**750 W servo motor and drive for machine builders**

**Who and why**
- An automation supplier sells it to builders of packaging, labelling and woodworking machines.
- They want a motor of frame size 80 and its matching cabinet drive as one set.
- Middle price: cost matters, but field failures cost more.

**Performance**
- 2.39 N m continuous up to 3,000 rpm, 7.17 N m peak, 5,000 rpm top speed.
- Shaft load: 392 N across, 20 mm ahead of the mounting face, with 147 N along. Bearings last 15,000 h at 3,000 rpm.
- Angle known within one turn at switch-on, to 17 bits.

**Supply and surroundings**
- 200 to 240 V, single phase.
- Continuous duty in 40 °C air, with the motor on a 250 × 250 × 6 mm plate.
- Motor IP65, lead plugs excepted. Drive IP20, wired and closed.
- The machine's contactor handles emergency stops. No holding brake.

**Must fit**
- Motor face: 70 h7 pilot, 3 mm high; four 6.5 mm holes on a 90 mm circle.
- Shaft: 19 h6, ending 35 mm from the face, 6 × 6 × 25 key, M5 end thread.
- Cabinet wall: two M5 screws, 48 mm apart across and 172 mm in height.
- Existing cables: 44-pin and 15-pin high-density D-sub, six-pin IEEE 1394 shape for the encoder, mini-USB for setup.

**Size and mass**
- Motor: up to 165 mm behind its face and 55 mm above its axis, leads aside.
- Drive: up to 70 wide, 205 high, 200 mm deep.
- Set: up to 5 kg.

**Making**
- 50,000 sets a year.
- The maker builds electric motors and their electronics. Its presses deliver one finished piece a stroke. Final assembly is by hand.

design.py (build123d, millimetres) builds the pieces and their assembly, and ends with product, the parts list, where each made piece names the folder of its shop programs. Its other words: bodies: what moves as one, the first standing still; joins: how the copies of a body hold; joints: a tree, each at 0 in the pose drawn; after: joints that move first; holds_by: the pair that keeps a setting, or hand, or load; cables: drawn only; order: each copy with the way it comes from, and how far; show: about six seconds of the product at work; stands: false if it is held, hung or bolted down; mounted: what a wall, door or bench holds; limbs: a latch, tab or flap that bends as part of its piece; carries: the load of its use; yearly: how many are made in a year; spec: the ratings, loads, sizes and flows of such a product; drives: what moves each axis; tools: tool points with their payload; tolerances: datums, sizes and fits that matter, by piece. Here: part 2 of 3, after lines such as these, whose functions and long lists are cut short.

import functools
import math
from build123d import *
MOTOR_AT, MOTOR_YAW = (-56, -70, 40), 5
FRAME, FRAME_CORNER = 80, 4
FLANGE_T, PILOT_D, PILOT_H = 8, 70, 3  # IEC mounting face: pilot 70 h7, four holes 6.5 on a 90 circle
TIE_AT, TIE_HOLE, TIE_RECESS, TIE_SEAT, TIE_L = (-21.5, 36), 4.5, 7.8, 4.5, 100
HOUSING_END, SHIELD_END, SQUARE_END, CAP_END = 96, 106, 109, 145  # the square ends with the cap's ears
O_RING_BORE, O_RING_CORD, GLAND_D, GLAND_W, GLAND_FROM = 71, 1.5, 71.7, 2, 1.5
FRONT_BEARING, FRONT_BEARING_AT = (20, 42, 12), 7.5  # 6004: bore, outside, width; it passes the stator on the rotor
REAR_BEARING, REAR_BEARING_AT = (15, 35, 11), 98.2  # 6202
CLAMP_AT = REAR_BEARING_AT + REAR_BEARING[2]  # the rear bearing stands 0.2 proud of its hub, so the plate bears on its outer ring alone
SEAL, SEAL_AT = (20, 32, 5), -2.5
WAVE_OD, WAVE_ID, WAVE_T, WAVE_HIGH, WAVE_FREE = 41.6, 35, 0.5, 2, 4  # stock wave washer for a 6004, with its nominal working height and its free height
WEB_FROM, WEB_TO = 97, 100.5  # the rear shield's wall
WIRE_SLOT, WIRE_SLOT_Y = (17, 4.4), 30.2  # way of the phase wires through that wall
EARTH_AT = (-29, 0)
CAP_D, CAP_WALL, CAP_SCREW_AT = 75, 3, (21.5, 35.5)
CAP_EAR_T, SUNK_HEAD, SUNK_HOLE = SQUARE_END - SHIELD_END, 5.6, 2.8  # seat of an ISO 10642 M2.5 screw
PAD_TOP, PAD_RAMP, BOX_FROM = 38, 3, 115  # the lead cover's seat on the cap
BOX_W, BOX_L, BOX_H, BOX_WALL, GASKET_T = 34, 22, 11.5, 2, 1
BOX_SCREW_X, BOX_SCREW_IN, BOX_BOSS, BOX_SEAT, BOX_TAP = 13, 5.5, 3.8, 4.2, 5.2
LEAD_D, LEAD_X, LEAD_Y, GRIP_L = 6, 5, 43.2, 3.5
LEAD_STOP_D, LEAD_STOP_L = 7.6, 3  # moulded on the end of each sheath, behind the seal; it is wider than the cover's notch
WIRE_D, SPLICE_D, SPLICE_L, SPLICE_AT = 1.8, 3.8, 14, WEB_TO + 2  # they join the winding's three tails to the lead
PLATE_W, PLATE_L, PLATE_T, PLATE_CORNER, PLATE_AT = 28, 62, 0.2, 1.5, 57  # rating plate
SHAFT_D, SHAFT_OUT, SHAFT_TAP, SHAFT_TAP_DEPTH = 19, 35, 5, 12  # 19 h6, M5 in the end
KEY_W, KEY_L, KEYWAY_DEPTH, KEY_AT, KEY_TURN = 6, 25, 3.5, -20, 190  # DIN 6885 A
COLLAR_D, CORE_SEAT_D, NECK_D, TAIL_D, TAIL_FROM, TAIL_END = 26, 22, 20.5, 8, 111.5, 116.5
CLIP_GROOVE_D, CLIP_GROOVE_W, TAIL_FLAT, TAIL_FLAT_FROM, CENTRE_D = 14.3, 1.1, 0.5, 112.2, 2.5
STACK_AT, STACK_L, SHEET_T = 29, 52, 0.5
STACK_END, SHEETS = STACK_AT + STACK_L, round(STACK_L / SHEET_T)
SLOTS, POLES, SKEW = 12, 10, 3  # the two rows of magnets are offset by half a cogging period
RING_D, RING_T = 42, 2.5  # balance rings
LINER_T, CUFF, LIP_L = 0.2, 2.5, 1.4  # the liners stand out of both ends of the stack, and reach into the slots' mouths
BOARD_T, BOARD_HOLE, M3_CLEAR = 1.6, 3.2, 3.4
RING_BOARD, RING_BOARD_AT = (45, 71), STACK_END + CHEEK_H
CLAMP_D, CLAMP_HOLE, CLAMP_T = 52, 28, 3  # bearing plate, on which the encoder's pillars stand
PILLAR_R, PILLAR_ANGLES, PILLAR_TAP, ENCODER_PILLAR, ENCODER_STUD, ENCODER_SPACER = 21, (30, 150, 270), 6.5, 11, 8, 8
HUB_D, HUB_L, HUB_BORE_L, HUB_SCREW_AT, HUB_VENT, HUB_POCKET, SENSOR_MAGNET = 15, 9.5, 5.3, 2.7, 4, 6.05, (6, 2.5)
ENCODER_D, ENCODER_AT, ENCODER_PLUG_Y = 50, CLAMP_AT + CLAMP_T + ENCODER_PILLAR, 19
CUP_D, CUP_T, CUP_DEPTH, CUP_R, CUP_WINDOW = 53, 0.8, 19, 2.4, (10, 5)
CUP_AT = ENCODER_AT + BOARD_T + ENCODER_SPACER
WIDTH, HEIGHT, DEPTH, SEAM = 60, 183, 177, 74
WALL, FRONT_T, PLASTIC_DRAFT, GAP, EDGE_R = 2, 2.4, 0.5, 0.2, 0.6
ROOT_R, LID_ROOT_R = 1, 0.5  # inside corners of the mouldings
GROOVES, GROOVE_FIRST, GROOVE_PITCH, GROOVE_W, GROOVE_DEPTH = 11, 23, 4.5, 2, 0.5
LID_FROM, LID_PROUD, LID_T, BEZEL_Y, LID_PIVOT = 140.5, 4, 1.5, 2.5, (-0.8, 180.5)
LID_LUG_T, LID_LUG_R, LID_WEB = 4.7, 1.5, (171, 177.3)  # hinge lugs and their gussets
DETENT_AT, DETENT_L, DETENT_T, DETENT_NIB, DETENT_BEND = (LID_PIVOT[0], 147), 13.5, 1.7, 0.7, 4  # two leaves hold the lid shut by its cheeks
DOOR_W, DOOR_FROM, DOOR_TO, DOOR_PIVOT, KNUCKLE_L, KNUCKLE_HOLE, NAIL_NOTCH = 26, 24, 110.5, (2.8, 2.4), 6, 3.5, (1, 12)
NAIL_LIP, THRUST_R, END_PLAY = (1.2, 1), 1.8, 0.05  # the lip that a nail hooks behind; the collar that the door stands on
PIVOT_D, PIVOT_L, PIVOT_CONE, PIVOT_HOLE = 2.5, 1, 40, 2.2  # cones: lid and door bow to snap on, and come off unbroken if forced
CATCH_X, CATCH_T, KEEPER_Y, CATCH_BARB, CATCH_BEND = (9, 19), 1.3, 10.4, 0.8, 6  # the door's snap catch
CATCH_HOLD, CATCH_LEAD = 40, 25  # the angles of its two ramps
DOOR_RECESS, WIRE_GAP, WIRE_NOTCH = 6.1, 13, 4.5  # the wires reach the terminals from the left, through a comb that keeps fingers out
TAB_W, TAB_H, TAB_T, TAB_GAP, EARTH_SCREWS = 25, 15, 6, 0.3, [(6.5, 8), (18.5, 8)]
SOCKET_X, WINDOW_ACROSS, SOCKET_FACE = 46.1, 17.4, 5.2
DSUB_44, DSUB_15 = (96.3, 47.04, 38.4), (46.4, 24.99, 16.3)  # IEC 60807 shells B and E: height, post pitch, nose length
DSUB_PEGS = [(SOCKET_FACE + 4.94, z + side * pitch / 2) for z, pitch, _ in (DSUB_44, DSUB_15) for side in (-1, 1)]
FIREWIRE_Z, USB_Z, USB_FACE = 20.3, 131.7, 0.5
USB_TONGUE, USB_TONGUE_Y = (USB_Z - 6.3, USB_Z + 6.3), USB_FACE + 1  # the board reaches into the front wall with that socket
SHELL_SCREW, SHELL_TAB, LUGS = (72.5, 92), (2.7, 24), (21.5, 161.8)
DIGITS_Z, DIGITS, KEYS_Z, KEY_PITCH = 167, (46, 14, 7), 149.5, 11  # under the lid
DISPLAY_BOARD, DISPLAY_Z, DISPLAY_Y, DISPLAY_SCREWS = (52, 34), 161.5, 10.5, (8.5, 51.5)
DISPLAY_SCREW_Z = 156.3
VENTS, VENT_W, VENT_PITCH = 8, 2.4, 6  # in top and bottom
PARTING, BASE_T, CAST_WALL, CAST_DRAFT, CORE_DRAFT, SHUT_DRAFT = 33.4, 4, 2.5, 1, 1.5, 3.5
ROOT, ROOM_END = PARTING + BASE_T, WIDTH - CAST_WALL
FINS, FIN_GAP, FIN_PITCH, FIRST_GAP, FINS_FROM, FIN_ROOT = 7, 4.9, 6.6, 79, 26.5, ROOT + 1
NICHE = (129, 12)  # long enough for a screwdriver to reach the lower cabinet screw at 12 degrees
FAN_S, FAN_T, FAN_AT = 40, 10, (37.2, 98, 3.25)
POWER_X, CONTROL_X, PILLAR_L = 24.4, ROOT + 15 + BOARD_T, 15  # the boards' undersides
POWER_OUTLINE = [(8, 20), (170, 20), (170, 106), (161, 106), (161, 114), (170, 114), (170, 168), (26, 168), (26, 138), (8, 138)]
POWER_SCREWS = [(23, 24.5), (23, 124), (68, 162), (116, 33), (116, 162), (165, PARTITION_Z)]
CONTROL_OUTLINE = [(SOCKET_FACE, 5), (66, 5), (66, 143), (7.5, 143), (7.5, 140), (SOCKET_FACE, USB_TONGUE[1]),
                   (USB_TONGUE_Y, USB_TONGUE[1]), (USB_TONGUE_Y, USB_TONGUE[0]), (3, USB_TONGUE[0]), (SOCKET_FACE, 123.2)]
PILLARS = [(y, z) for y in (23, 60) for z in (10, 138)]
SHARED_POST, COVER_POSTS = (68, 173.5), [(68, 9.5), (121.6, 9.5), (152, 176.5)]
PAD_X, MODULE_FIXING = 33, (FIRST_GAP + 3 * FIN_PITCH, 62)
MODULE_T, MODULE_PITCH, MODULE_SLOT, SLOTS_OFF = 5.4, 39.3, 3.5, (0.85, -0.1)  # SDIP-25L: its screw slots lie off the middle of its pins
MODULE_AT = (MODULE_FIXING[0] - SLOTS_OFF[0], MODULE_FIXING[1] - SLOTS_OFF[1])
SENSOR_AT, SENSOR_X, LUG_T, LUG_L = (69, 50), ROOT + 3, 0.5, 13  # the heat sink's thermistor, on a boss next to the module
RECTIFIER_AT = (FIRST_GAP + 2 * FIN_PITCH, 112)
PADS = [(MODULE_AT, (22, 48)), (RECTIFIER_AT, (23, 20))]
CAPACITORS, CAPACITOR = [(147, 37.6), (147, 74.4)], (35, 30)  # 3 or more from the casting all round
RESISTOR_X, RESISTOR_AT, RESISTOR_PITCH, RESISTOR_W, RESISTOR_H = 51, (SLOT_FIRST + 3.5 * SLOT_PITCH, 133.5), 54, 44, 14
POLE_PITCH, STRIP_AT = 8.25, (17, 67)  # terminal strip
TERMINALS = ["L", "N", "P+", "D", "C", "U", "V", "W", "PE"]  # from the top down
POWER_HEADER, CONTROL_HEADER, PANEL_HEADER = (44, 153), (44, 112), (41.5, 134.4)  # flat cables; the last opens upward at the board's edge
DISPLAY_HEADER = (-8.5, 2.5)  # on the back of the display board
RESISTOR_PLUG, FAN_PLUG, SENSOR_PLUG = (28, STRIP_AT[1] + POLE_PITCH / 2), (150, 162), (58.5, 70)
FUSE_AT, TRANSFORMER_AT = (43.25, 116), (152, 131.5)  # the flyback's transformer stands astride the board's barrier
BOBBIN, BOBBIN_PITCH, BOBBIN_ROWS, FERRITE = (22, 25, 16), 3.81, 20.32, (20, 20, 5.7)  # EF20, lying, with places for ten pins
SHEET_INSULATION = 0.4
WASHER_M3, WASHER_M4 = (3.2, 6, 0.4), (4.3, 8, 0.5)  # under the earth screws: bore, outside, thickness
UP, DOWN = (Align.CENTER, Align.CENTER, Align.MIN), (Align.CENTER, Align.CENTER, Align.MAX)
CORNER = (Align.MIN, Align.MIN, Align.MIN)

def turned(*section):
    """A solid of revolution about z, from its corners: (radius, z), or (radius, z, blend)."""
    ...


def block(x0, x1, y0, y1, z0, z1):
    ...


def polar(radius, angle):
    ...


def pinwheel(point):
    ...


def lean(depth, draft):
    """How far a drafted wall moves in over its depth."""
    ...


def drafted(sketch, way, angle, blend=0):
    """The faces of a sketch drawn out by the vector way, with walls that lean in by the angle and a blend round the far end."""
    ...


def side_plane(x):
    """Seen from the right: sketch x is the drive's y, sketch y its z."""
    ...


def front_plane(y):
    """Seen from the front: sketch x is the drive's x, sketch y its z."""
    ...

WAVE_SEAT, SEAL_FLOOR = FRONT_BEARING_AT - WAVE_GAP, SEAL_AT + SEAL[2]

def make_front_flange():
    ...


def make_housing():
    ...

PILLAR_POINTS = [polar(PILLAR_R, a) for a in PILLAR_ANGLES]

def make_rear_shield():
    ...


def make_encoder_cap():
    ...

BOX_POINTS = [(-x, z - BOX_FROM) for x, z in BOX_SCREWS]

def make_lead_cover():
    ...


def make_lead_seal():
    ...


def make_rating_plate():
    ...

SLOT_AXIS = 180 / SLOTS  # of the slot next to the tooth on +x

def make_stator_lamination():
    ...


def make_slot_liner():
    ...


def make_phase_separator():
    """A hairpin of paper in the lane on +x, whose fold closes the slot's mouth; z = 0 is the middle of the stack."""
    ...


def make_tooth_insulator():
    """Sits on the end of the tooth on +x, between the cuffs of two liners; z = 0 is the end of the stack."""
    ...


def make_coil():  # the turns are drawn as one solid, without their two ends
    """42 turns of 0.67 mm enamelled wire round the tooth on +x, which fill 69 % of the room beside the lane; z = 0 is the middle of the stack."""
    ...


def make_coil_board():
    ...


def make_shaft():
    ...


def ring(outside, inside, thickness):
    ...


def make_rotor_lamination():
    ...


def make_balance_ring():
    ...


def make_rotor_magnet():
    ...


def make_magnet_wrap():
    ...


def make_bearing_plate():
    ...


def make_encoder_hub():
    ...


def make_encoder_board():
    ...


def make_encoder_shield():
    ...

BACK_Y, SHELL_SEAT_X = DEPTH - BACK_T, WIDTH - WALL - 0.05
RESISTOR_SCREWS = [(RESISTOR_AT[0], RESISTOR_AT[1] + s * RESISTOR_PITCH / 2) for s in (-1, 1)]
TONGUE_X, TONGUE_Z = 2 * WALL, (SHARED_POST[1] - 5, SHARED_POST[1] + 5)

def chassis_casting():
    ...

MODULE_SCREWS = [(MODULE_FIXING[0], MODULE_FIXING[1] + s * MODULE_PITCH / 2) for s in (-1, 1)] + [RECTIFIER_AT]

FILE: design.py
# Tapped holes of the chassis: mouth, direction, thread, depth, and whether they go through.
CHASSIS_TAPS = ([((POWER_X, *at), (1, 0, 0), 3, 6, False) for at in POWER_SCREWS]
                + [((RESISTOR_X, *at), (1, 0, 0), 3, 6.2, False) for at in RESISTOR_SCREWS]
                + [((WALL, *at), (1, 0, 0), 2.5, 7.5, False) for at in COVER_POSTS]
                + [((TONGUE_X, *SHARED_POST), (1, 0, 0), 2.5, 7.5, False), ((SHELL_SEAT_X, *SHELL_SCREW), (-1, 0, 0), 2.5, 7.5, False)]
                + [((ROOT, *at), (-1, 0, 0), 3, BASE_T, True) for at in PILLARS] + [((SENSOR_X, *SENSOR_AT), (-1, 0, 0), 3, SENSOR_X - PARTING, True)]
                + [((x, 0, z), (0, 1, 0), 4, TAB_T + 0.5, True) for x, z in EARTH_SCREWS])


def make_chassis():
    with BuildPart() as chassis:
        add(chassis_casting())
        add([block(PAD_X - 1, PAD_X, y - w / 2, y + w / 2, z - h / 2, z + h / 2) for (y, z), (w, h) in PADS], mode=Mode.SUBTRACT)
        for at, way, thread, depth, _ in CHASSIS_TAPS + [((PAD_X, *at), (1, 0, 0), 3, FIN_ROOT - PAD_X + 0.5, True) for at in MODULE_SCREWS]:
            with Locations(Plane(at, z_dir=way)):
                Cylinder(thread / 2, depth, align=UP, mode=Mode.SUBTRACT)
    return chassis.part


# ======================================================================= drive: plastics
SIDE_T = WALL + lean(SEAM - FRONT_T, PLASTIC_DRAFT)  # the shell's side walls at their root
LID_RADIUS = HEIGHT - LID_PIVOT[1]
KEY_XS = [WIDTH / 2 + (k - 1.5) * KEY_PITCH for k in range(4)]
POLE_ZS = [STRIP_AT[1] + (4 - k) * POLE_PITCH for k in range(len(TERMINALS))]
SHELL_VENTS = [20 + k * VENT_PITCH for k in range(VENTS)]


def countersink(at, way):
    """Seat of an ISO 10642 M2.5 screw whose head is flush at the point."""
    head, hole = SUNK_HEAD / 2, SUNK_HOLE / 2
    return Plane(at, z_dir=way) * turned((0, -1), (head + 0.05, -1), (head + 0.05, 0), (head, 0), (hole, head - hole), (hole, WALL + 0.3), (0, WALL + 0.3))


def shell_room():
    with BuildPart() as room:  # under the lid the front wall is set back, so there the room is shorter
        for front, top in ((BEZEL_Y + WALL, HEIGHT - WALL), (FRONT_T, LID_FROM - GAP - 2 * WALL + SIDE_T)):
            with BuildSketch(front_plane(SEAM)) as mouth:
                with Locations((WIDTH / 2, WALL)):
                    RectangleRounded(WIDTH - 2 * WALL, top - WALL, ROOT_R + 0.8, align=(Align.CENTER, Align.MIN))
            add(drafted(mouth.sketch, (0, front - SEAM, 0), PLASTIC_DRAFT, ROOT_R))
    return room.part


def socket_windows():
    with BuildSketch() as windows:
        for z, pitch, _ in (DSUB_44, DSUB_15):
            with Locations((SOCKET_X, z)):
                RectangleRounded(WINDOW_ACROSS, pitch + 8, 0.5)
        with Locations((SOCKET_X, FIREWIRE_Z)):
            Polygon((-8.2, -5), (4.4, -5), (7.2, -2.3), (10, -2.3), (10, 2.3), (7.2, 2.3), (4.4, 5), (-8.2, 5), (-8.2, 2.3), (-10, 2.3), (-10, -2.3), (-8.2, -2.3), align=None)
        with Locations((CONTROL_X - BOARD_T - 2, USB_Z)):
            Polygon((-2.9, -4.5), (1.4, -4.5), (3.2, -3.3), (3.2, 3.3), (1.4, 4.5), (-2.9, 4.5), align=None)
        with Locations((WIDTH / 2, DIGITS_Z)):
            Rectangle(DIGITS[0] + 0.6, DIGITS[1] + 0.6)
        with Locations(*[(x, KEYS_Z) for x in KEY_XS]):
            Circle(2.2)
    return windows.sketch


def tongue_pocket():
    return block(CONTROL_X - BOARD_T - 0.8, CONTROL_X + 0.4, USB_TONGUE_Y - 0.3, FRONT_T + ROOT_R, USB_TONGUE[0] - 0.3, USB_TONGUE[1] + 0.3)


def shell_vents(z):
    with BuildPart() as vents:
        with BuildSketch(Plane.XY.offset(z)):
            with Locations(*[(42.5 if z == 0 else WIDTH / 2, y) for y in SHELL_VENTS]):
                SlotOverall(24 if z == 0 else 44, VENT_W)
        extrude(amount=SIDE_T if z == 0 else -SIDE_T)
    return vents.solids()


def pivot_pin(length=PIVOT_L):
    return Solid.make_cone(PIVOT_D / 2, PIVOT_D / 2 - lean(length, PIVOT_CONE), length)


def display_pins():
    """Pilot holes for the display board's thread-forming screws."""
    return [Solid.make_cone(1.16, 1.1, DISPLAY_Y - BEZEL_Y - 1, Plane((x, DISPLAY_Y, DISPLAY_SCREW_Z), z_dir=(0, -1, 0))) for x in DISPLAY_SCREWS]


@functools.cache
def make_front_shell():
    px, py = DOOR_PIVOT
    lug_front, lug_back = LID_PIVOT[0] - LID_LUG_R, LID_PIVOT[0] + LID_LUG_R
    with BuildPart() as shell:
        Box(WIDTH, SEAM, HEIGHT, align=CORNER)
        fillet(shell.edges().filter_by(Axis.Y) + shell.edges().filter_by(Axis.Z).group_by(Axis.Y)[0], EDGE_R)
        with BuildSketch(side_plane(0)):  # set back under the lid
            with Locations((BEZEL_Y, LID_FROM - GAP)):
                RectangleRounded(SEAM, HEIGHT, LID_ROOT_R, align=(Align.MAX, Align.MIN))
        extrude(amount=WIDTH, mode=Mode.SUBTRACT)
        add(shell_room(), mode=Mode.SUBTRACT)
        with BuildSketch(front_plane(0)):
            add(socket_windows())
        extrude(amount=-BEZEL_Y - WALL, mode=Mode.SUBTRACT)
        add(tongue_pocket(), mode=Mode.SUBTRACT)
        # door opening, with the ledge that the door shuts on, and a notch for each wire
        add(block(DOOR_W - 2, DOOR_W + 1.5, WALL, 2 * WALL, DOOR_FROM + 8, DOOR_TO - 8))
        add(block(0, DOOR_W, 0, WALL, DOOR_FROM, DOOR_TO), mode=Mode.SUBTRACT)
        add(block(0, DOOR_W - 2, 0, DOOR_RECESS, DOOR_FROM, DOOR_TO), mode=Mode.SUBTRACT)
        with BuildSketch(side_plane(0)):
            with Locations(*[(WIRE_GAP, z) for z in POLE_ZS]):
                SlotOverall(WIRE_GAP, WIRE_NOTCH, align=(Align.MAX, Align.CENTER))
        extrude(amount=SIDE_T, mode=Mode.SUBTRACT)
        add(block(CATCH_X[0] - 1, CATCH_X[1] + 3, WALL, KEEPER_Y, DOOR_TO, DOOR_TO + WALL))  # keeper of the catch
        for z, way in ((DOOR_FROM, 1), (DOOR_TO, -1)):
            add(block(1, px + 2, 1, py + 2, *sorted((z, z - way * WALL))))
            add(Plane((px, py, z), z_dir=(0, 0, way)) * pivot_pin())
        with Locations((px, py, DOOR_FROM)):
            Cylinder(THRUST_R, GAP - END_PLAY, align=UP)
        add(block(0, TAB_W + TAB_GAP, 0, SEAM, 0, TAB_H + TAB_GAP), mode=Mode.SUBTRACT)  # passes the earth tab
        for x, way in ((LID_T + GAP, -1), (WIDTH - LID_T - GAP, 1)):  # hinge lugs of the lid, and the leaves of its detent
            with BuildSketch(side_plane(x)):
                with Locations(LID_PIVOT):
                    Circle(LID_LUG_R)
                Polygon((lug_front, LID_PIVOT[1]), (lug_front, LID_WEB[1] - 1), (BEZEL_Y, LID_WEB[0]), (BEZEL_Y, LID_WEB[1]), (lug_back, LID_WEB[1]), (lug_back, LID_PIVOT[1]), align=None)
            extrude(amount=-way * LID_LUG_T)
            add(Plane((x, *LID_PIVOT), z_dir=(way, 0, 0)) * pivot_pin())
            with BuildSketch(side_plane(x)):
                with Locations((DETENT_AT[0], DETENT_AT[1] + DETENT_L / 2)):
                    SlotCenterToCenter(DETENT_L, 2 * LID_LUG_R, rotation=90)
                with Locations((DETENT_AT[0], DETENT_AT[1] + DETENT_L)):
                    Rectangle(BEZEL_Y - DETENT_AT[0], 2 * LID_LUG_R, align=(Align.MIN, Align.CENTER))
            extrude(amount=-way * DETENT_T)
            add(Plane((x, *DETENT_AT), z_dir=(way, 0, 0)) * pivot_pin(DETENT_NIB))
        for x in DISPLAY_SCREWS:  # bosses of the display board
            with Locations(Plane((x, BEZEL_Y + WALL - 0.2, DISPLAY_SCREW_Z), z_dir=(0, 1, 0))):
                Cone(3.1, 3, DISPLAY_Y - BEZEL_Y - WALL + 0.2, align=UP)
        add(display_pins(), mode=Mode.SUBTRACT)
        with BuildSketch(Plane.XY):
            for k in range(GROOVES):
                with Locations((WIDTH, GROOVE_FIRST + k * GROOVE_PITCH)):
                    Trapezoid(GROOVE_W, GROOVE_DEPTH, 70, rotation=90, align=(Align.CENTER, Align.MIN))
        extrude(amount=HEIGHT, mode=Mode.SUBTRACT)
        add(block(WIDTH - WALL, WIDTH, SEAM, SEAM + SHELL_TAB[0], SHELL_SCREW[1] - SHELL_TAB[1] / 2, SHELL_SCREW[1] + SHELL_TAB[1] / 2))
        add([block(WIDTH - SIDE_T, WIDTH, SEAM - 3.3, SEAM, z - 2.8, z + 2.8) for z in LUGS], mode=Mode.SUBTRACT)
        add([countersink((WIDTH, *SHELL_SCREW), (-1, 0, 0)), countersink((0, *SHARED_POST), (1, 0, 0)), *shell_vents(0), *shell_vents(HEIGHT)], mode=Mode.SUBTRACT)
    return shell.part


COVER_FROM, COVER_TO, COVER_RIM = SEAM + GAP, BACK_Y - GAP, PARTING - GAP
COVER_VENTS = [81 + k * VENT_PITCH for k in range(13)]


def cover_outline(inset, past):
    """The side cover seen from the side; the niche leaves room for the lower cabinet screw."""
    return [(TAB_T + 0.7 - past, inset), (NICHE[0] - inset, inset), (NICHE[0] - inset, NICHE[1] + inset), (COVER_TO + past, NICHE[1] + inset),
            (COVER_TO + past, HEIGHT - inset), (TAB_T + 0.7 - past, HEIGHT - inset)]


def cover_room():
    with BuildSketch(side_plane(COVER_RIM)) as mouth:
        Polygon(*cover_outline(WALL - 0.1, 3), align=None)
        fillet(mouth.vertices(), ROOT_R + 0.5)
    return drafted(mouth.sketch, (WALL - COVER_RIM, 0, 0), 0.6, ROOT_R)[0]


def cover_vents(z):
    with BuildPart() as vents:
        with BuildSketch(Plane.XY.offset(z)):
            with Locations(*[(18, y) for y in COVER_VENTS if z > 0 or y < NICHE[0] - 2 * WALL]):
                SlotOverall(22, VENT_W)
        extrude(amount=WALL + 0.4 if z == 0 else -WALL - 0.4)
    return vents.solids()


@functools.cache
def make_side_cover():
    with BuildPart() as cover:
        with BuildSketch(side_plane(0)):
            Polygon(*cover_outline(0, 0), align=None)
        extrude(amount=COVER_RIM)
        fillet([e for e in cover.edges().filter_by(Axis.Y).group_by(Axis.X)[0] if e.length > 50], EDGE_R)
        add(cover_room(), mode=Mode.SUBTRACT)
        # ahead of the seam only a strip is left, which closes the shell's corner behind the earth tab
        add([block(0, COVER_RIM, 0, COVER_FROM, TAB_H, HEIGHT), block(TAB_W, COVER_RIM, 0, COVER_FROM, 0, HEIGHT)], mode=Mode.SUBTRACT)
        add(block(WALL + 0.15, TONGUE_X, SHARED_POST[0] - 5, COVER_FROM + 1, *TONGUE_Z))  # tongue under the shell
        add(block(1, TONGUE_X, COVER_FROM, COVER_FROM + 2, *TONGUE_Z))
        with Locations(Plane((0, *SHARED_POST), z_dir=(1, 0, 0))):
            Cylinder(1.4, TONGUE_X, align=UP, mode=Mode.SUBTRACT)
        with BuildSketch(side_plane(WALL)):  # ribs that keep the fan in its pocket
            with Locations(*[(COVER_VENTS[k] + VENT_PITCH / 2, FAN_AT[2] + 3.5) for k in (0, 4)]):
                Rectangle(1.5, 11)
        extrude(amount=FAN_AT[0] - FAN_S / 2 - 0.1 - WALL, taper=0.6)
        with BuildSketch(side_plane(0)):
            with Locations(*[(y, z) for y in COVER_VENTS[2:] for z in (40, 150)]):
                SlotOverall(22, VENT_W, rotation=90)
        extrude(amount=WALL, mode=Mode.SUBTRACT)
        add([*cover_vents(0), *cover_vents(HEIGHT), *[countersink((0, *at), (1, 0, 0)) for at in COVER_POSTS]], mode=Mode.SUBTRACT)
    return cover.part


LID_BACK = BEZEL_Y - GAP


def lid_room():
    with BuildPart() as room:
        with BuildSketch(side_plane(LID_T)):
            Polygon((LID_T - LID_PROUD, HEIGHT + 1), (LID_T - LID_PROUD, LID_FROM + 3.2), (-0.4, LID_FROM + LID_T + 0.05), (LID_BACK, LID_FROM + LID_T), (LID_BACK, HEIGHT + 1), align=None)
        extrude(amount=WIDTH - 2 * LID_T)
        with BuildSketch(front_plane(LID_BACK)):  # draft of the cheeks
            with Locations((WIDTH / 2, HEIGHT)):
                Rectangle(WIDTH - 2 * LID_T, HEIGHT)
        extrude(amount=LID_PROUD + LID_BACK, taper=0.8, mode=Mode.INTERSECT)
        fillet([e for e in room.edges() if e.center().Y < LID_BACK - 0.1 and e.center().Z < HEIGHT], LID_ROOT_R)
    return room.part


@functools.cache
def make_display_lid():
    with BuildPart() as lid:
        with BuildSketch(side_plane(0)) as profile:
            Polygon((-LID_PROUD, HEIGHT), (-LID_PROUD, LID_FROM + 2.5), (-1, LID_FROM + 0.05), (LID_BACK, LID_FROM), (LID_BACK, HEIGHT), align=None)
            fillet(profile.vertices().group_by(Axis.Y)[-1], LID_RADIUS)
        extrude(amount=WIDTH)
        add(lid_room(), mode=Mode.SUBTRACT)
        with Locations(*[Plane((WIDTH / 2, *at), z_dir=(1, 0, 0)) for at in (LID_PIVOT, DETENT_AT)]):
            Cylinder(PIVOT_HOLE / 2, WIDTH, mode=Mode.SUBTRACT)
    return lid.part


DOOR_EDGE, BARB_Y = DOOR_W - 2 * GAP, KEEPER_Y + CATCH_BARB / lean(1, CATCH_HOLD)
CATCH_END = BARB_Y + 0.2 + (CATCH_BARB + GAP) / lean(1, CATCH_LEAD)


def nail_recess(reach, y0):
    middle = (DOOR_FROM + DOOR_TO) / 2
    return block(DOOR_EDGE - reach, DOOR_EDGE, y0, WALL, middle - NAIL_NOTCH[1] / 2, middle + NAIL_NOTCH[1] / 2)


def nail_rebate():
    return nail_recess(NAIL_NOTCH[0] + NAIL_LIP[0], NAIL_LIP[1])


@functools.cache
def make_terminal_door():
    (px, py), low, high = DOOR_PIVOT, DOOR_FROM + GAP, DOOR_TO - GAP
    with BuildPart() as door:
        with BuildSketch(Plane.XY.offset(low)) as section:
            Rectangle(DOOR_EDGE, WALL, align=(Align.MIN, Align.MIN))
            fillet(section.vertices().sort_by_distance((0, 0, 0))[0], EDGE_R)
        extrude(amount=high - low)
        with Locations((px, py, low), (px, py, high - KNUCKLE_L + 1)):
            Cylinder(py - 0.1, KNUCKLE_L - 1, align=UP)
        with Locations((px, py, low), (px, py, high)):
            Cylinder(PIVOT_HOLE / 2, 2 * KNUCKLE_HOLE, mode=Mode.SUBTRACT)
        with BuildSketch(side_plane(CATCH_X[0])):  # the catch has a ramp each way; the steep one lies on the keeper's edge
            Polygon((WALL, high), (WALL, high - CATCH_T), (CATCH_END, high - CATCH_T + 0.2), (CATCH_END, high), (BARB_Y + 0.2, DOOR_TO + CATCH_BARB),
                    (BARB_Y, DOOR_TO + CATCH_BARB), (KEEPER_Y - GAP / lean(1, CATCH_HOLD), high), align=None)
        extrude(amount=CATCH_X[1] - CATCH_X[0])
        add([nail_recess(NAIL_NOTCH[0], 0), nail_rebate()], mode=Mode.SUBTRACT)
    return door.part


# Boards and what lies flat on them: z points to the drive's left, x to its front, y up.
def flat(points):
    return [(-y, z) for y, z in points]


def bare_board(outline, holes):
    with BuildPart() as board:
        with BuildSketch():
            Polygon(*outline, align=None)
            for points, d in holes:
                with Locations(*points):
                    Circle(d / 2, mode=Mode.SUBTRACT)
        extrude(amount=BOARD_T)
    return board.part


DRIVER_HOLE = 6.4  # the screws of module and rectifier go through the board
MODULE_SIGNAL_PINS = [20.8 - y for y in (0, 2.35, 5.95, 8.3, 10.65, 14.25, 16.6, 20.2, 22.55, 24.9, 28.5, 30.85, 34.45, 36.8, 39.15, 41.5)]
MODULE_POWER_PINS = [-20.6, -15.9, -11.2, -6.5, 0, 6.5, 11.2, 15.9, 20.6]
RECTIFIER_PINS, RECTIFIER_REACH = [(k - 1.5) * 5.08 for k in range(4)], 14
BOBBIN_PLACES = [(row * (2 - k) * BOBBIN_PITCH, row * BOBBIN_ROWS / 2) for row in (-1, 1) for k in range(5)]  # the live row, then the safe one
BOBBIN_PINS = {pin: BOBBIN_PLACES[pin - 1] for pin in (2, 4, 6, 7, 9, 10)}  # the others are left out for creepage
# Holes for the stout pins: where the part sits, its pins from there, and the drill.
STOUT_PINS = [(STRIP_AT, [(0, (k - 4) * POLE_PITCH) for k in range(len(TERMINALS))], 1.8),
              *[(at, [(-5, 0), (5, 0)], 2) for at in CAPACITORS],
              (MODULE_AT, [(12.6, y) for y in MODULE_POWER_PINS], 1.5),
              (RECTIFIER_AT, [(x, -RECTIFIER_REACH) for x in RECTIFIER_PINS], 1.6),
              (RESISTOR_PLUG, [(0, -3.96), (0, 3.96)], 1.7),
              (FUSE_AT, [(0, 0)], 2.7),
              (TRANSFORMER_AT, BOBBIN_PINS.values(), 1.3)]


def make_power_board():
    pins = [([(x - at[0], y + at[1]) for x, y in points], drill) for at, points, drill in STOUT_PINS]
    return bare_board(flat(POWER_OUTLINE), [(flat(POWER_SCREWS), BOARD_HOLE), (flat(MODULE_SCREWS), DRIVER_HOLE), *pins])


def make_control_board():
    return bare_board(flat(CONTROL_OUTLINE), [(flat(PILLARS + DSUB_PEGS), BOARD_HOLE)])


DISPLAY_HOLES = [(x - WIDTH / 2, DISPLAY_SCREW_Z - DISPLAY_Z) for x in DISPLAY_SCREWS]
DISPLAY_OUTLINE = [(a * DISPLAY_BOARD[0] / 2, b * DISPLAY_BOARD[1] / 2) for a, b in ((-1, -1), (1, -1), (1, 1), (-1, 1))]


def make_display_board():
    return bare_board(DISPLAY_OUTLINE, [(DISPLAY_HOLES, BOARD_HOLE)])


INSULATION_OUTLINE = [(12, 31), (110, 31), (110, 39), (121, 39), (121, 132), (29, 132), (29, 118), (12, 118)]
INSULATION_WINDOWS = [(at, (w + 1, h + 1)) for at, (w, h) in PADS]


def make_insulating_sheet():
    with BuildPart() as sheet:
        with BuildSketch():
            Polygon(*flat(INSULATION_OUTLINE), align=None)
            for at, size in INSULATION_WINDOWS:
                with Locations(*flat([at])):
                    RectangleRounded(*size, 2, mode=Mode.SUBTRACT)
        extrude(amount=SHEET_INSULATION)
    return sheet.part


# ======================================================================= bought parts
def screw(d, length, head_d, head_h, drive):
    with BuildPart() as part:
        Cylinder(head_d / 2, head_h, align=UP)
        fillet(part.edges().sort_by(Axis.Z)[-1], head_h * (0.1 if drive == "socket" else 0.5))
        Cylinder(d / 2, length, align=DOWN)
        chamfer(part.edges().sort_by(Axis.Z)[0], 0.12 * d)
        with BuildSketch(Plane.XY.offset(head_h)):
            if drive == "socket":
                RegularPolygon(0.39 * d, 6, major_radius=False)
            else:
                Rectangle(d, 0.22 * d)
                Rectangle(0.22 * d, d)
        extrude(amount=-0.55 * head_h, mode=Mode.SUBTRACT)
    return part.part


def make_cap_screw(d, length):
    return screw(d, length, {2.5: 4.5, 3: 5.5, 4: 7}[d], d, "socket")


def make_pan_screw(d, length):
    return screw(d, length, *{2.9: (5.5, 2.4), 3: (5.6, 2.4), 4: (8, 3.1)}[d], "cross")


def make_countersunk_screw():
    with BuildPart() as part:
        add(turned((0, 0), (2.8, 0), (1.25, -1.55), (1.25, -7.75), (1, -8), (0, -8)))
        with BuildSketch():
            RegularPolygon(0.75, 6, major_radius=False)
        extrude(amount=-1.1, mode=Mode.SUBTRACT)
    return part.part


def make_set_screw():
    with BuildPart() as part:
        add(turned((0, 0), (1.5, 0), (1.5, -3.65), (1.15, -4), (0, -4)))
        with BuildSketch():
            RegularPolygon(0.75, 6, major_radius=False)
        extrude(amount=-1.2, mode=Mode.SUBTRACT)
    return part.part


def make_pillar(length, af=5.5, stud=6):
    with BuildPart() as pillar:
        with BuildSketch():
            RegularPolygon(af / 2, 6, major_radius=False)
        extrude(amount=length)
        Cylinder(1.5, stud, align=DOWN)
        with Locations((0, 0, length)):
            Cylinder(1.5, min(6, length - 1), align=DOWN, mode=Mode.SUBTRACT)
    return pillar.part


def make_bearing_rings(bore, outside, width):  # the row of balls, their cage and the shields are drawn with the outer ring
    race, pitch, ball = bore + 0.32 * (outside - bore), (bore + outside) / 4, 0.145 * (outside - bore)
    with BuildPart() as inner:
        add(turned((bore / 2 + 0.3, 0), (race / 2, 0), (race / 2, width), (bore / 2 + 0.3, width), (bore / 2, width - 0.3), (bore / 2, 0.3)))
        with Locations((0, 0, width / 2)):
            Torus(pitch, ball + 0.02, mode=Mode.SUBTRACT)
    with BuildPart() as outer:
        add(turned((race / 2 + 0.3, 0), (outside / 2 - 0.3, 0), (outside / 2, 0.3), (outside / 2, width - 0.3), (outside / 2 - 0.3, width), (race / 2 + 0.3, width)))
        with Locations((0, 0, width / 2)):
            Torus(pitch, ball)
    return inner.part, outer.part


def make_shaft_seal():
    r, h, w = SEAL[0] / 2, (SEAL[1] - SEAL[0]) / 2, SEAL[2]
    case = [(0.93, 0), (1, 0.1), (1, 0.9), (0.93, 1), (0.76, 1), (0.72, 0.95), (0.72, 0.28)]
    lip = [(0.3, 0.28), (0.25, 0.42), (0.42, 0.6), (0.42, 0.88), (0.3, 0.95), (0.23, 0.95), (0, 0.72), (0.205, 0.28), (0.22, 0)]
    return turned(*[(r + a * h, b * w) for a, b in case], *[(r + a * w, b * w) for a, b in lip])


def make_o_ring():  # drawn free: its groove squeezes it by 0.35
    with BuildPart() as part:
        Torus((O_RING_BORE + O_RING_CORD) / 2, O_RING_CORD / 2)
    return part.part


def make_wave_washer():  # drawn at its nominal working height, so its crests stand 0.4 into the outer ring that they press on
    wave = (WAVE_HIGH - WAVE_T) / 2
    rims = [Edge.make_spline([(*polar(d / 2, a), wave + wave * math.cos(math.radians(3 * a))) for a in range(0, 360, 10)], periodic=True) for d in (WAVE_ID, WAVE_OD)]
    with BuildPart() as washer:
        extrude(Face.make_surface_from_curves(*rims), amount=WAVE_T, dir=(0, 0, 1))
    return washer.part

def make_key():
    with BuildPart() as key:
        with BuildSketch():
            SlotOverall(KEY_L, KEY_W)
        extrude(amount=KEY_W)
        chamfer(key.edges().group_by(Axis.Z)[0] + key.edges().group_by(Axis.Z)[-1], 0.3)
    return key.part


def make_circlip():
    inner = CLIP_GROOVE_D / 2
    with BuildPart() as clip:
        with BuildSketch():
            with Locations((0, 0.4)):
                Circle(inner + 1.8)
            with Locations((0, -7.4)):
                Rectangle(10, 5.4)
            Circle(inner, mode=Mode.SUBTRACT)
            Rectangle(3.3, 20, align=(Align.CENTER, Align.MAX), mode=Mode.SUBTRACT)
            with Locations((-3.3, -8.4), (3.3, -8.4)):
                Circle(0.85, mode=Mode.SUBTRACT)
        extrude(amount=1)
    return clip.part


def make_sensor_magnet():
    with BuildPart() as magnet:
        Cylinder(SENSOR_MAGNET[0] / 2, SENSOR_MAGNET[1], align=UP)
        chamfer(magnet.edges().filter_by(GeomType.CIRCLE), 0.15)
    return magnet.part


def make_lock_washer(bore, outside, thickness):
    """DIN 6798 A, as pressed flat."""
    with BuildPart() as washer:
        with BuildSketch():
            Circle(outside / 2)
            Circle(bore / 2, mode=Mode.SUBTRACT)
            with PolarLocations(outside / 2, 9):
                Rectangle(0.45 * (outside - bore), 0.3, mode=Mode.SUBTRACT)
        extrude(amount=thickness)
    return washer.part


def make_solder_tag():
    with BuildPart() as tag:
        with BuildSketch():
            Circle(2.75)
            with Locations((5.25, 0)):
                SlotOverall(13.5, 3)
            Circle(1.6, mode=Mode.SUBTRACT)
            with Locations((10.5, 0)):
                Circle(0.7, mode=Mode.SUBTRACT)
        extrude(amount=0.3)
    return tag.part


def make_splice():
    r, bore = SPLICE_D / 2, WIRE_D / 2
    return turned((bore, 0), (r, 0), (r, 3), (r - 0.3, 4), (r - 0.3, SPLICE_L - 4), (r, SPLICE_L - 3), (r, SPLICE_L), (bore, SPLICE_L))


def make_sink_sensor():
    """A thermistor potted in the barrel of a ring lug; it lies on z = 0 and its leads leave toward +y."""
    with BuildPart() as sensor:
        with BuildSketch():
            Circle(3)
            Rectangle(3.2, 7, align=(Align.CENTER, Align.MIN))
            Circle(1.6, mode=Mode.SUBTRACT)
        extrude(amount=LUG_T)
        with Locations(Plane((0, 5, 1.8), z_dir=(0, 1, 0))):
            Cylinder(1.8, LUG_L - 5, align=UP)
    return sensor.part


def make_shrouded_header(length, width, height):
    """A keyed board socket with its plug in it; it stands on z = 0."""
    with BuildPart() as header:
        Box(length, width, height - 2.5, align=UP)
        Box(length - 2.4, width - 2.4, height, align=UP)
        with Locations((0, width / 2 - 1, 0)):
            Box(3.6, 1.6, height - 1, align=UP)
    return header.part


def make_lead_plug(columns, rows):  # plug and socket are drawn alike, end to end and without their contacts
    """Crimp housing of 4.2 pitch with its latch; it lies on z = 0 and the cable enters at y = 0."""
    w, h = 4.2 * columns + 1.4, 4.2 * rows + 1.4
    with BuildPart() as plug:
        Box(w, 22, h, align=(Align.CENTER, Align.MIN, Align.MIN))
        fillet(plug.edges().filter_by(Axis.Y), 0.8)
        add([block(-2, 2, 12, 22, h, h + 1.5), block(-2, 2, 5, 22, h + 1.5, h + 2.7)])
    return plug.part


def d_shape(length, width):
    with BuildSketch() as shape:
        Trapezoid(length, width, 80, rotation=-90)
        fillet(shape.vertices(), width / 3.3)
    return shape.sketch


# Sockets on the control board: z points out of the front panel, y up, and the board lies on their +x side.
def make_dsub_shell(pitch, nose):
    with BuildPart() as shell:
        with BuildSketch():
            RectangleRounded(12.6, pitch + 6, 1)
            add(d_shape(nose + 0.6, 8.2))
        extrude(amount=0.8)
        with BuildSketch():
            add(d_shape(nose + 0.6, 8.2))
        extrude(amount=6.8)
        with BuildSketch():
            add(d_shape(nose - 0.6, 7))
        extrude(amount=6.8, mode=Mode.SUBTRACT)
        with Locations((0, -pitch / 2), (0, pitch / 2)):
            Hole(1.6)
    return shell.part


def make_dsub_insert(pitch, nose, rows):
    with BuildPart() as insert:
        Box(12.6, pitch + 6, 10, align=DOWN)
        with BuildSketch():
            add(d_shape(nose - 0.6, 7))
        extrude(amount=6.7)
        with Locations(*[((row - 1) * 1.98, (k - (count - 1) / 2) * 2.29 + shift, 6.7) for row, (count, shift) in enumerate(rows) for k in range(count)]):
            Cylinder(0.55, 3, align=DOWN, mode=Mode.SUBTRACT)
        with Locations((0, -pitch / 2), (0, pitch / 2)):
            Cylinder(1.5, 6, align=DOWN, mode=Mode.SUBTRACT)
    return insert.part


def make_firewire_shell():
    with BuildPart() as shell:
        with BuildSketch() as mouth:
            Polygon((-7, -4), (3.8, -4), (6.3, -1.6), (6.3, 1.6), (3.8, 4), (-7, 4), align=None)
            fillet(mouth.vertices(), 1)
        extrude(amount=6.2)
        add(block(-7, 6.3, -4, 4, -10, 0))
        with BuildSketch(Plane.XY.offset(-2)):
            offset(mouth.sketch_local, -0.8)
        extrude(amount=8.2, mode=Mode.SUBTRACT)
    return shell.part


def make_firewire_insert():
    with BuildPart() as insert:
        with BuildSketch(Plane.XY.offset(-2)) as lining:
            Polygon((-6.2, -3.2), (3.47, -3.2), (5.5, -1.26), (5.5, 1.26), (3.47, 3.2), (-6.2, 3.2), align=None)
            fillet(lining.vertices(), 0.3)
        extrude(amount=7.8)
        add(block(-5.6, 3.2, -2.6, 2.6, 0, 6), mode=Mode.SUBTRACT)
        add(block(-4.2, 2.2, -0.8, 0.8, 0, 5.4))
    return insert.part


def make_mini_usb():
    with BuildPart() as socket:
        with BuildSketch(Plane.XY.offset(-4.5)):
            Polygon((-2, -3.85), (0.2, -3.85), (1, -3.3), (2, -3.3), (2, 3.3), (1, 3.3), (0.2, 3.85), (-2, 3.85), align=None)
        extrude(amount=9)
        with BuildSketch(Plane.XY.offset(-1)):
            Polygon((-1.6, -3.45), (0.1, -3.45), (0.9, -2.9), (1.6, -2.9), (1.6, 2.9), (0.9, 2.9), (0.1, 3.45), (-1.6, 3.45), align=None)
        extrude(amount=6, mode=Mode.SUBTRACT)
        add(block(-1, 0.3, -2.4, 2.4, -1, 4))
    return socket.part


def make_terminal_strip():
    """Right-angle barrier strip; it stands on z = 0 over its pins, and its screws face +x."""
    length, at = POLE_PITCH * len(TERMINALS) + 1.2, [(k - 4) * POLE_PITCH for k in range(len(TERMINALS))]
    with BuildPart() as strip:
        add(block(-3, 11, -length / 2, length / 2, 0, 14))
        add([block(5, 11, y - 3.5, y + 3.5, 4, 14) for y in at], mode=Mode.SUBTRACT)
        for y in at:
            with Locations(Plane((5, y, 8.5), z_dir=(1, 0, 0))):
                Box(6.4, 6.4, 1, align=UP)
                Cylinder(2.8, 3.4, align=UP)
            add([block(7.2, 9, y - 0.4, y + 0.4, 6.8, 10.2), block(7.2, 9, y - 1.7, y + 1.7, 8.1, 8.9)], mode=Mode.SUBTRACT)
    return strip.part


def make_power_module():
    """SDIP-25L, lying under the board, whose underside is z = 0."""
    high = PAD_X - POWER_X
    with BuildPart() as module:
        add(block(-11, 11, -22.2, 22.2, -high, MODULE_T - high))
        with BuildSketch():
            with Locations(*[(-SLOTS_OFF[0], SLOTS_OFF[1] + s * (MODULE_PITCH / 2 + 2)) for s in (-1, 1)]):
                SlotCenterToCenter(4, MODULE_SLOT, rotation=90)
        extrude(amount=-high, mode=Mode.SUBTRACT)
        for side, leads, w in ((-1, MODULE_SIGNAL_PINS, 0.6), (1, MODULE_POWER_PINS, 1)):
            for y in leads:
                add([block(*sorted((side * 10, side * 12.85)), y - w / 2, y + w / 2, 3 - high, 3.4 - high), block(*sorted((side * 12.4, side * 12.85)), y - w / 2, y + w / 2, 3 - high, 0)])
    return module.part


def make_rectifier():
    """GBU case, lying under the board; its bent leads are drawn up to their shoulders."""
    high = PAD_X - POWER_X
    with BuildPart() as rectifier:
        add(block(-11, 11, -10.5, 8, -high, 3.5 - high))
        Hole(1.7)
        for x in RECTIFIER_PINS:
            add([block(x - 1.1, x + 1.1, -RECTIFIER_REACH - 0.25, -10, 2.1 - high, 2.6 - high), block(x - 1.1, x + 1.1, -RECTIFIER_REACH - 0.25, 0.25 - RECTIFIER_REACH, 2.1 - high, 0)])
    return rectifier.part


def make_capacitor():
    r, h = CAPACITOR[0] / 2, CAPACITOR[1]
    return turned((0, 0), (r, 0), (r, -2.5), (r - 0.8, -3.5), (r, -4.5), (r, 1 - h), (r - 1, -h), (r - 3, -h), (r - 3, 0.3 - h), (0, 0.3 - h))


def make_transformer():
    """Two pin rails, and between them the winding in its pair of E cores; it stands on z = 0."""
    (width, length, high), rail = BOBBIN, 4.5
    with BuildPart() as transformer:
        with Locations(*[(0, side * (length - rail) / 2) for side in (-1, 1)]):
            Box(width, rail, (high + 1 - FERRITE[2]) / 2, align=UP)
        with Locations((0, 0, (high + 1) / 2)):
            Box(*FERRITE)
        with BuildSketch(Plane.XZ):
            with Locations((0, (high + 1) / 2)):
                RectangleRounded(13.5, high - 1, 3)
        extrude(amount=6.8, both=True)
    return transformer.part


def make_resistor_case():
    with BuildPart() as resistor:
        with BuildSketch():
            RectangleRounded(RESISTOR_W, RESISTOR_PITCH + 8, 2)
            with Locations((0, -RESISTOR_PITCH / 2), (0, RESISTOR_PITCH / 2)):
                Circle(1.7, mode=Mode.SUBTRACT)
        extrude(amount=1.5)
        Box(RESISTOR_W, RESISTOR_PITCH - 9, RESISTOR_H, align=UP)
        with Locations(*[(x, 0, RESISTOR_H) for x in range(-15, 20, 5)]):
            Box(2, RESISTOR_PITCH, 3, mode=Mode.SUBTRACT)
        add(make_resistor_element(), mode=Mode.SUBTRACT)
    return resistor.part


def make_resistor_element():
    """The winding in its cement, from which the two leads come."""
    with BuildPart() as element:
        with Locations((0, 0, 2)):
            Box(RESISTOR_W - 4, RESISTOR_PITCH - 9, RESISTOR_H - 5, align=UP)
    return element.part


def make_fan_frame():
    with BuildPart() as frame:
        with BuildSketch():
            RectangleRounded(FAN_S, FAN_S, 3.4)
            Circle(18.7, mode=Mode.SUBTRACT)
            with GridLocations(32, 32, 2, 2):
                Circle(1.75, mode=Mode.SUBTRACT)
        extrude(amount=FAN_T)
        with BuildSketch():
            Circle(10.5)
            with PolarLocations(14.5, 3, 270):
                Rectangle(10, 3.8)
        extrude(amount=2)
    return frame.part


def make_fan_rotor():
    with BuildPart() as rotor:
        with Locations((0, 0, 2.4)):
            Cylinder(10.5, 7.1, align=UP)
        for k in range(7):
            with Locations(Rot(0, 0, 360 / 7 * k) * Location((13.4, 0, 6), (40, 0, 0))):
                Box(8.4, 9, 0.8)
    return rotor.part


def make_digits():
    with BuildPart() as digits:
        Box(*DIGITS, align=UP)
        with BuildSketch(Plane.XY.offset(DIGITS[2])):
            with GridLocations(8.8, 0, 5, 1):
                with Locations((0, -4.4), (0, 0), (0, 4.4)):
                    Rectangle(3.6, 0.8)
                with GridLocations(4.8, 4.4, 2, 2):
                    Rectangle(0.8, 3.4)
        extrude(amount=-0.2, mode=Mode.SUBTRACT)
    return digits.part


def make_key_switch():
    with BuildPart() as body:
        Box(6, 6, 3.5, align=UP)
        with Locations((0, 0, 3.5)):
            Cylinder(1.8, 2.6, mode=Mode.SUBTRACT)
    with BuildPart() as button:
        with Locations((0, 0, 2.7)):
            Cylinder(1.75, 6.8, align=UP)
    return body.part, button.part


def make_encoder_plug():
    """The cable's IEEE 1394 plug; it lies on z = 0 and the cable enters at y = 0."""
    with BuildPart() as plug:
        Box(18, 32, 11, align=(Align.CENTER, Align.MIN, Align.MIN))
        fillet(plug.edges().filter_by(Axis.Y), 2.5)
        add(block(-5.5, 5.5, 32, 39, 2.8, 8.2))
    return plug.part


# ======================================================================= places
MOTOR = Location(MOTOR_AT, (0, 0, MOTOR_YAW)) * Location(Plane((0, 0, 0), x_dir=(-1, 0, 0), z_dir=(0, 1, 0)))
ROTOR = MOTOR * Rot(0, 0, KEY_TURN)
LEAD_BOX, PLATE_PLACE = (MOTOR * Location(Plane(at, x_dir=(-1, 0, 0), z_dir=(0, 1, 0))) for at in ((0, PAD_TOP, BOX_FROM), (0, FRAME / 2, PLATE_AT)))
FLIP = Rot(0, 180, 0)
TAG_AT = WEB_TO + WASHER_M3[2]  # the washer under the earth tag bites through the paint
LEAD_STOP_AT = BOX_FROM + BOX_WALL + GRIP_L
SPLICE_X, SPLICE_Y = {"U": 4.4, "V": -7, "W": -2}, WIRE_SLOT_Y - 0.1
PLUGS_AT, PLUG_PITCH = (-128, 112), 24
LOOSE_PLUG_AT = (-34, 118)


def along(z, frame=MOTOR):
    return frame * Pos(0, 0, z)


def leftward(x, y=0, z=0):
    """On a board or face of the drive that looks to the left."""
    return Location(Plane((x, y, z), x_dir=(0, -1, 0), z_dir=(-1, 0, 0)))


def rightward(x, y, z):
    return Location(Plane((x, y, z), x_dir=(0, 1, 0), z_dir=(1, 0, 0)))


def forward(x, y, z):
    return Location(Plane((x, y, z), x_dir=(1, 0, 0), z_dir=(0, -1, 0)))


def on_motor(x, y, z):
    return [round(v, 2) for v in (MOTOR * Pos(x, y, z)).position]


def motor_way(x, y, z):
    return [round(v, 4) for v in ((MOTOR * Pos(x, y, z)).position - MOTOR.position).normalized()]


if __name__ == "__main__":
    stator_sheet, rotor_sheet, insulator, coil, liner, magnet = make_stator_lamination(), make_rotor_lamination(), make_tooth_insulator(), make_coil(), make_slot_liner(), make_rotor_magnet()
    front_inner, front_outer = make_bearing_rings(*FRONT_BEARING)
    rear_inner, rear_outer = make_bearing_rings(*REAR_BEARING)
    o_ring, balance_ring, capacitor = make_o_ring(), make_balance_ring(), make_capacitor()
    separator, lead_stop, splice = make_phase_separator(), ring(LEAD_STOP_D, LEAD_D, LEAD_STOP_L), make_splice()
    tie_screw, cap_screw, box_screw = make_cap_screw(4, TIE_L), make_countersunk_screw(), make_cap_screw(2.5, 8)
    board_screw, long_screw, earth_screw, module_screw = make_pan_screw(3, 6), make_pan_screw(3, 14), make_pan_screw(4, 6), make_pan_screw(3, 10)
    tapping_screw, case_screw = make_pan_screw(2.9, 8), make_countersunk_screw()
    short_pillar, long_pillar, jack_post, spacer = make_pillar(ENCODER_PILLAR, stud=ENCODER_STUD), make_pillar(PILLAR_L, stud=BASE_T), make_pillar(5.4, 4.8, 5), ring(6, 3.2, ENCODER_SPACER)
    wide_header, narrow_header = make_shrouded_header(33, 9, 11), make_shrouded_header(20.4, 9, 11)
    power_plug, signal_plug = make_lead_plug(2, 2), make_lead_plug(3, 3)
    switch, button = make_key_switch()
    small_washer, large_washer = make_lock_washer(*WASHER_M3), make_lock_washer(*WASHER_M4)
    teeth = [Rot(0, 0, 360 / SLOTS * k) for k in range(SLOTS)]
    packs = [along(STACK_AT, ROTOR), along(STACK_END, ROTOR) * Rot(0, 0, SKEW) * Rot(180, 0, 0)]
    gland = GLAND_FROM + GLAND_W / 2
    power_top, control_top, panel = POWER_X - BOARD_T, CONTROL_X - BOARD_T, forward(WIDTH / 2, DISPLAY_Y + BOARD_T, DISPLAY_Z)
    fan = Location(FAN_AT) * Pos(0, 0, FAN_T) * FLIP * Rot(0, 0, 90)
    assembly = Compound(children=[
        MOTOR * make_front_flange(),  # Front flange-1
        MOTOR * make_housing(),  # Housing-1
        MOTOR * make_rear_shield(),  # Rear shield-1
        MOTOR * make_encoder_cap(),  # Encoder cap-1
        LEAD_BOX * make_lead_cover(),  # Lead cover-1
        LEAD_BOX * make_lead_seal(),  # Lead seal-1
        *[MOTOR * Pos(x, LEAD_Y, LEAD_STOP_AT) * lead_stop for x in (-LEAD_X, LEAD_X)],  # Lead stop
        *[MOTOR * Pos(x, SPLICE_Y, SPLICE_AT) * splice for x in SPLICE_X.values()],  # Phase splice
        PLATE_PLACE * make_rating_plate(),  # Rating plate-1
        *[along(z) * o_ring for z in (FLANGE_T + gland, HOUSING_END - gland, SHIELD_END - gland)],  # O-ring
        *[MOTOR * Pos(*p, TIE_SEAT) * FLIP * tie_screw for p in pinwheel(TIE_AT)],  # Tie screw
        *[MOTOR * Pos(*p, SQUARE_END) * cap_screw for p in pinwheel(CAP_SCREW_AT)],  # Cap screw, thread lock
        *[LEAD_BOX * Pos(*p, BOX_SEAT) * box_screw for p in BOX_POINTS],  # Lead cover screw, thread lock
        *[along(STACK_END - (k + 1) * SHEET_T) * stator_sheet for k in range(SHEETS)],  # Stator lamination
        *[along(STACK_AT - CUFF) * tooth * liner for tooth in teeth],  # Slot liner
        *[along(z) * tooth * turn * insulator for z, turn in ((STACK_END, Rot()), (STACK_AT, Rot(180, 0, 0))) for tooth in teeth],  # Tooth insulator
        *[along(STACK_AT + STACK_L / 2) * tooth * coil for tooth in teeth],  # Stator coil
        *[along(STACK_AT + STACK_L / 2) * tooth * Rot(0, 0, SLOT_AXIS) * separator for tooth in teeth],  # Phase separator
        along(RING_BOARD_AT) * make_coil_board(),  # Coil board-1
        ROTOR * make_shaft(),  # Shaft-1
        ROTOR * Location(Plane((0, SHAFT_D / 2 - KEYWAY_DEPTH, KEY_AT), x_dir=(0, 0, 1), z_dir=(0, 1, 0))) * make_key(),  # Key-1
        *[along(z, ROTOR) * balance_ring for z in (STACK_AT - RING_T, STACK_END)],  # Balance ring
        *[along(k * SHEET_T, pack) * rotor_sheet for pack in packs for k in range(SHEETS // 2)],  # Rotor lamination
        *[pack * Rot(0, 0, 360 / POLES * k) * magnet for pack in packs for k in range(POLES)],  # Rotor magnet
        along(STACK_AT, ROTOR) * make_magnet_wrap(),  # Magnet wrap-1
        along(FRONT_BEARING_AT) * front_inner,  # Front bearing inner ring-1
        along(FRONT_BEARING_AT) * front_outer,  # Front bearing outer ring-1
        along(REAR_BEARING_AT) * rear_inner,  # Rear bearing inner ring-1
        along(REAR_BEARING_AT) * rear_outer,  # Rear bearing outer ring-1
        along(WAVE_SEAT) * make_wave_washer(),  # Wave washer-1
        along(SEAL_AT) * make_shaft_seal(),  # Shaft seal-1
        along(CLAMP_AT, ROTOR) * make_circlip(),  # Circlip-1
        along(CLAMP_AT) * make_bearing_plate(),  # Bearing plate-1
        along(TAIL_FROM, ROTOR) * make_encoder_hub(),  # Encoder hub-1
        ROTOR * Location((0, TAIL_D / 2 - TAIL_FLAT + 4, TAIL_FROM + HUB_SCREW_AT), (-90, 0, 0)) * make_set_screw(),  # Hub set screw, thread lock-1
        along(TAIL_FROM + HUB_L - SENSOR_MAGNET[1], ROTOR) * make_sensor_magnet(),  # Encoder magnet-1
        *[MOTOR * Pos(*p, CLAMP_AT + CLAMP_T) * short_pillar for p in PILLAR_POINTS],  # Encoder pillar, thread lock
        along(ENCODER_AT + BOARD_T) * FLIP * make_encoder_board(),  # Encoder board-1
        MOTOR * Pos(0, ENCODER_PLUG_Y, ENCODER_AT + BOARD_T + 2.1) * Rot(-90, 0, 0) * Pos(0, 0, -2) * make_shrouded_header(8.4, 4.2, 7),  # Encoder board socket-1
        *[MOTOR * Pos(*p, ENCODER_AT + BOARD_T) * spacer for p in PILLAR_POINTS],  # Encoder spacer
        along(CUP_AT) * make_encoder_shield(),  # Encoder shield-1
        *[MOTOR * Pos(*p, CUP_AT + CUP_T) * long_screw for p in PILLAR_POINTS],  # Encoder screw, thread lock
        MOTOR * Pos(*EARTH_AT, WEB_TO) * small_washer,  # Earth lock washer-1
        MOTOR * Pos(*EARTH_AT, TAG_AT) * Rot(0, 0, 85) * make_solder_tag(),  # Earth tag-1
        MOTOR * Pos(*EARTH_AT, TAG_AT + 0.3) * board_screw,  # Motor earth screw-1
        Pos(*PLUGS_AT) * power_plug,  # Motor power plug-1
        Pos(*PLUGS_AT) * Pos(0, 44) * Rot(0, 0, 180) * power_plug,  # Power cable socket-1
        Pos(*PLUGS_AT) * Pos(-PLUG_PITCH, 0) * signal_plug,  # Motor encoder plug-1
        Pos(*PLUGS_AT) * Pos(-PLUG_PITCH, 44) * Rot(0, 0, 180) * signal_plug,  # Encoder cable socket-1
        Pos(*LOOSE_PLUG_AT) * Rot(0, 0, 180) * make_encoder_plug(),  # Encoder cable plug-1
        make_chassis(),  # Chassis-1
        make_front_shell(),  # Front shell-1
        make_side_cover(),  # Side cover-1
        make_display_lid(),  # Display lid-1
        make_terminal_door(),  # Terminal door-1
        *[leftward(0, *at) * case_screw for at in (*COVER_POSTS, SHARED_POST)],  # Case screw
        rightward(WIDTH, *SHELL_SCREW) * case_screw,  # Case screw
        *[forward(x, 0, z) * large_washer for x, z in EARTH_SCREWS],  # Earth screw lock washer
        *[forward(x, -WASHER_M4[2], z) * Rot(0, 0, 30) * earth_screw for x, z in EARTH_SCREWS],  # Earth screw
        leftward(RESISTOR_X, *RESISTOR_AT) * make_resistor_case(),  # Braking resistor case-1
        leftward(RESISTOR_X, *RESISTOR_AT) * make_resistor_element(),  # Braking resistor element-1
        *[leftward(RESISTOR_X - 1.5, *at) * board_screw for at in RESISTOR_SCREWS],  # Resistor screw
        fan * make_fan_frame(),  # Fan frame-1
        fan * make_fan_rotor(),  # Fan rotor-1
        leftward(PARTING) * make_insulating_sheet(),  # Insulating sheet-1
        leftward(POWER_X) * make_power_board(),  # Power board-1
        leftward(power_top, *STRIP_AT) * make_terminal_strip(),  # Terminal strip-1
        leftward(POWER_X, *MODULE_AT) * make_power_module(),  # Power module-1
        leftward(POWER_X, *RECTIFIER_AT) * make_rectifier(),  # Rectifier-1
        *[leftward(POWER_X, *at) * capacitor for at in CAPACITORS],  # Bus capacitor
        leftward(power_top, *TRANSFORMER_AT) * make_transformer(),  # Flyback transformer-1
        leftward(power_top, *RESISTOR_PLUG) * Rot(0, 0, 90) * make_shrouded_header(11.8, 8.5, 11),  # Resistor socket-1
        leftward(power_top, *FAN_PLUG) * make_shrouded_header(7.4, 5.8, 9.5),  # Fan socket-1
        rightward(POWER_X, *POWER_HEADER) * wide_header,  # Drive bus header-1
        leftward(power_top, *POWER_SCREWS[0]) * small_washer,  # Earth lock washer-2
        *[leftward(power_top - WASHER_M3[2] * (k == 0), *at) * board_screw for k, at in enumerate(POWER_SCREWS)],  # Board screw
        *[leftward(PAD_X - MODULE_T, *at) * module_screw for at in MODULE_SCREWS[:2]],  # Module screw
        leftward(PAD_X - 3.5, *RECTIFIER_AT) * make_pan_screw(3, 8),  # Rectifier screw-1
        rightward(SENSOR_X, *SENSOR_AT) * make_sink_sensor(),  # Heat sink sensor-1
        rightward(SENSOR_X + LUG_T, *SENSOR_AT) * board_screw,  # Sensor screw-1
        *[rightward(ROOT, *at) * long_pillar for at in PILLARS],  # Board pillar
        leftward(CONTROL_X) * make_control_board(),  # Control board-1
        *[rightward(CONTROL_X, *at) * board_screw for at in PILLARS],  # Board screw
        leftward(control_top, *CONTROL_HEADER) * wide_header,  # Drive bus header-2
        leftward(control_top - 4.5, *PANEL_HEADER) * Rot(-90, 0, 0) * narrow_header,  # Panel header-1
        leftward(control_top - 2.4, *SENSOR_PLUG) * Pos(1.4, 0) * Rot(0, -90, 0) * make_shrouded_header(4.8, 5.9, 9.6),  # Sensor socket-1
        forward(SOCKET_X, SOCKET_FACE, DSUB_44[0]) * make_dsub_shell(*DSUB_44[1:]),  # Signal socket shell-1
        forward(SOCKET_X, SOCKET_FACE, DSUB_44[0]) * make_dsub_insert(*DSUB_44[1:], [(15, -0.57), (15, 0.57), (14, -0.57)]),  # Signal socket insert-1
        forward(SOCKET_X, SOCKET_FACE, DSUB_15[0]) * make_dsub_shell(*DSUB_15[1:]),  # Bus socket shell-1
        forward(SOCKET_X, SOCKET_FACE, DSUB_15[0]) * make_dsub_insert(*DSUB_15[1:], [(5, -0.3), (5, 0.85), (5, -0.3)]),  # Bus socket insert-1
        *[forward(SOCKET_X, SOCKET_FACE - 0.8, z + s * pitch / 2) * jack_post for z, pitch, _ in (DSUB_44, DSUB_15) for s in (-1, 1)],  # Jack post
        forward(SOCKET_X, SOCKET_FACE, FIREWIRE_Z) * make_firewire_shell(),  # Encoder socket shell-1
        forward(SOCKET_X, SOCKET_FACE, FIREWIRE_Z) * make_firewire_insert(),  # Encoder socket insert-1
        forward(control_top - 2, USB_FACE + 4.5, USB_Z) * make_mini_usb(),  # Serial socket-1
        panel * make_display_board(),  # Display board-1
        forward(WIDTH / 2, DISPLAY_Y, DIGITS_Z) * make_digits(),  # Digits-1
        *[forward(x, DISPLAY_Y, KEYS_Z) * switch for x in KEY_XS],  # Key switch
        *[forward(x, DISPLAY_Y, KEYS_Z) * button for x in KEY_XS],  # Key button
        panel * Pos(*DISPLAY_HEADER) * FLIP * narrow_header,  # Display header-1
        *[panel * Pos(*at) * FLIP * tapping_screw for at in DISPLAY_HOLES],  # Display screw
    ])
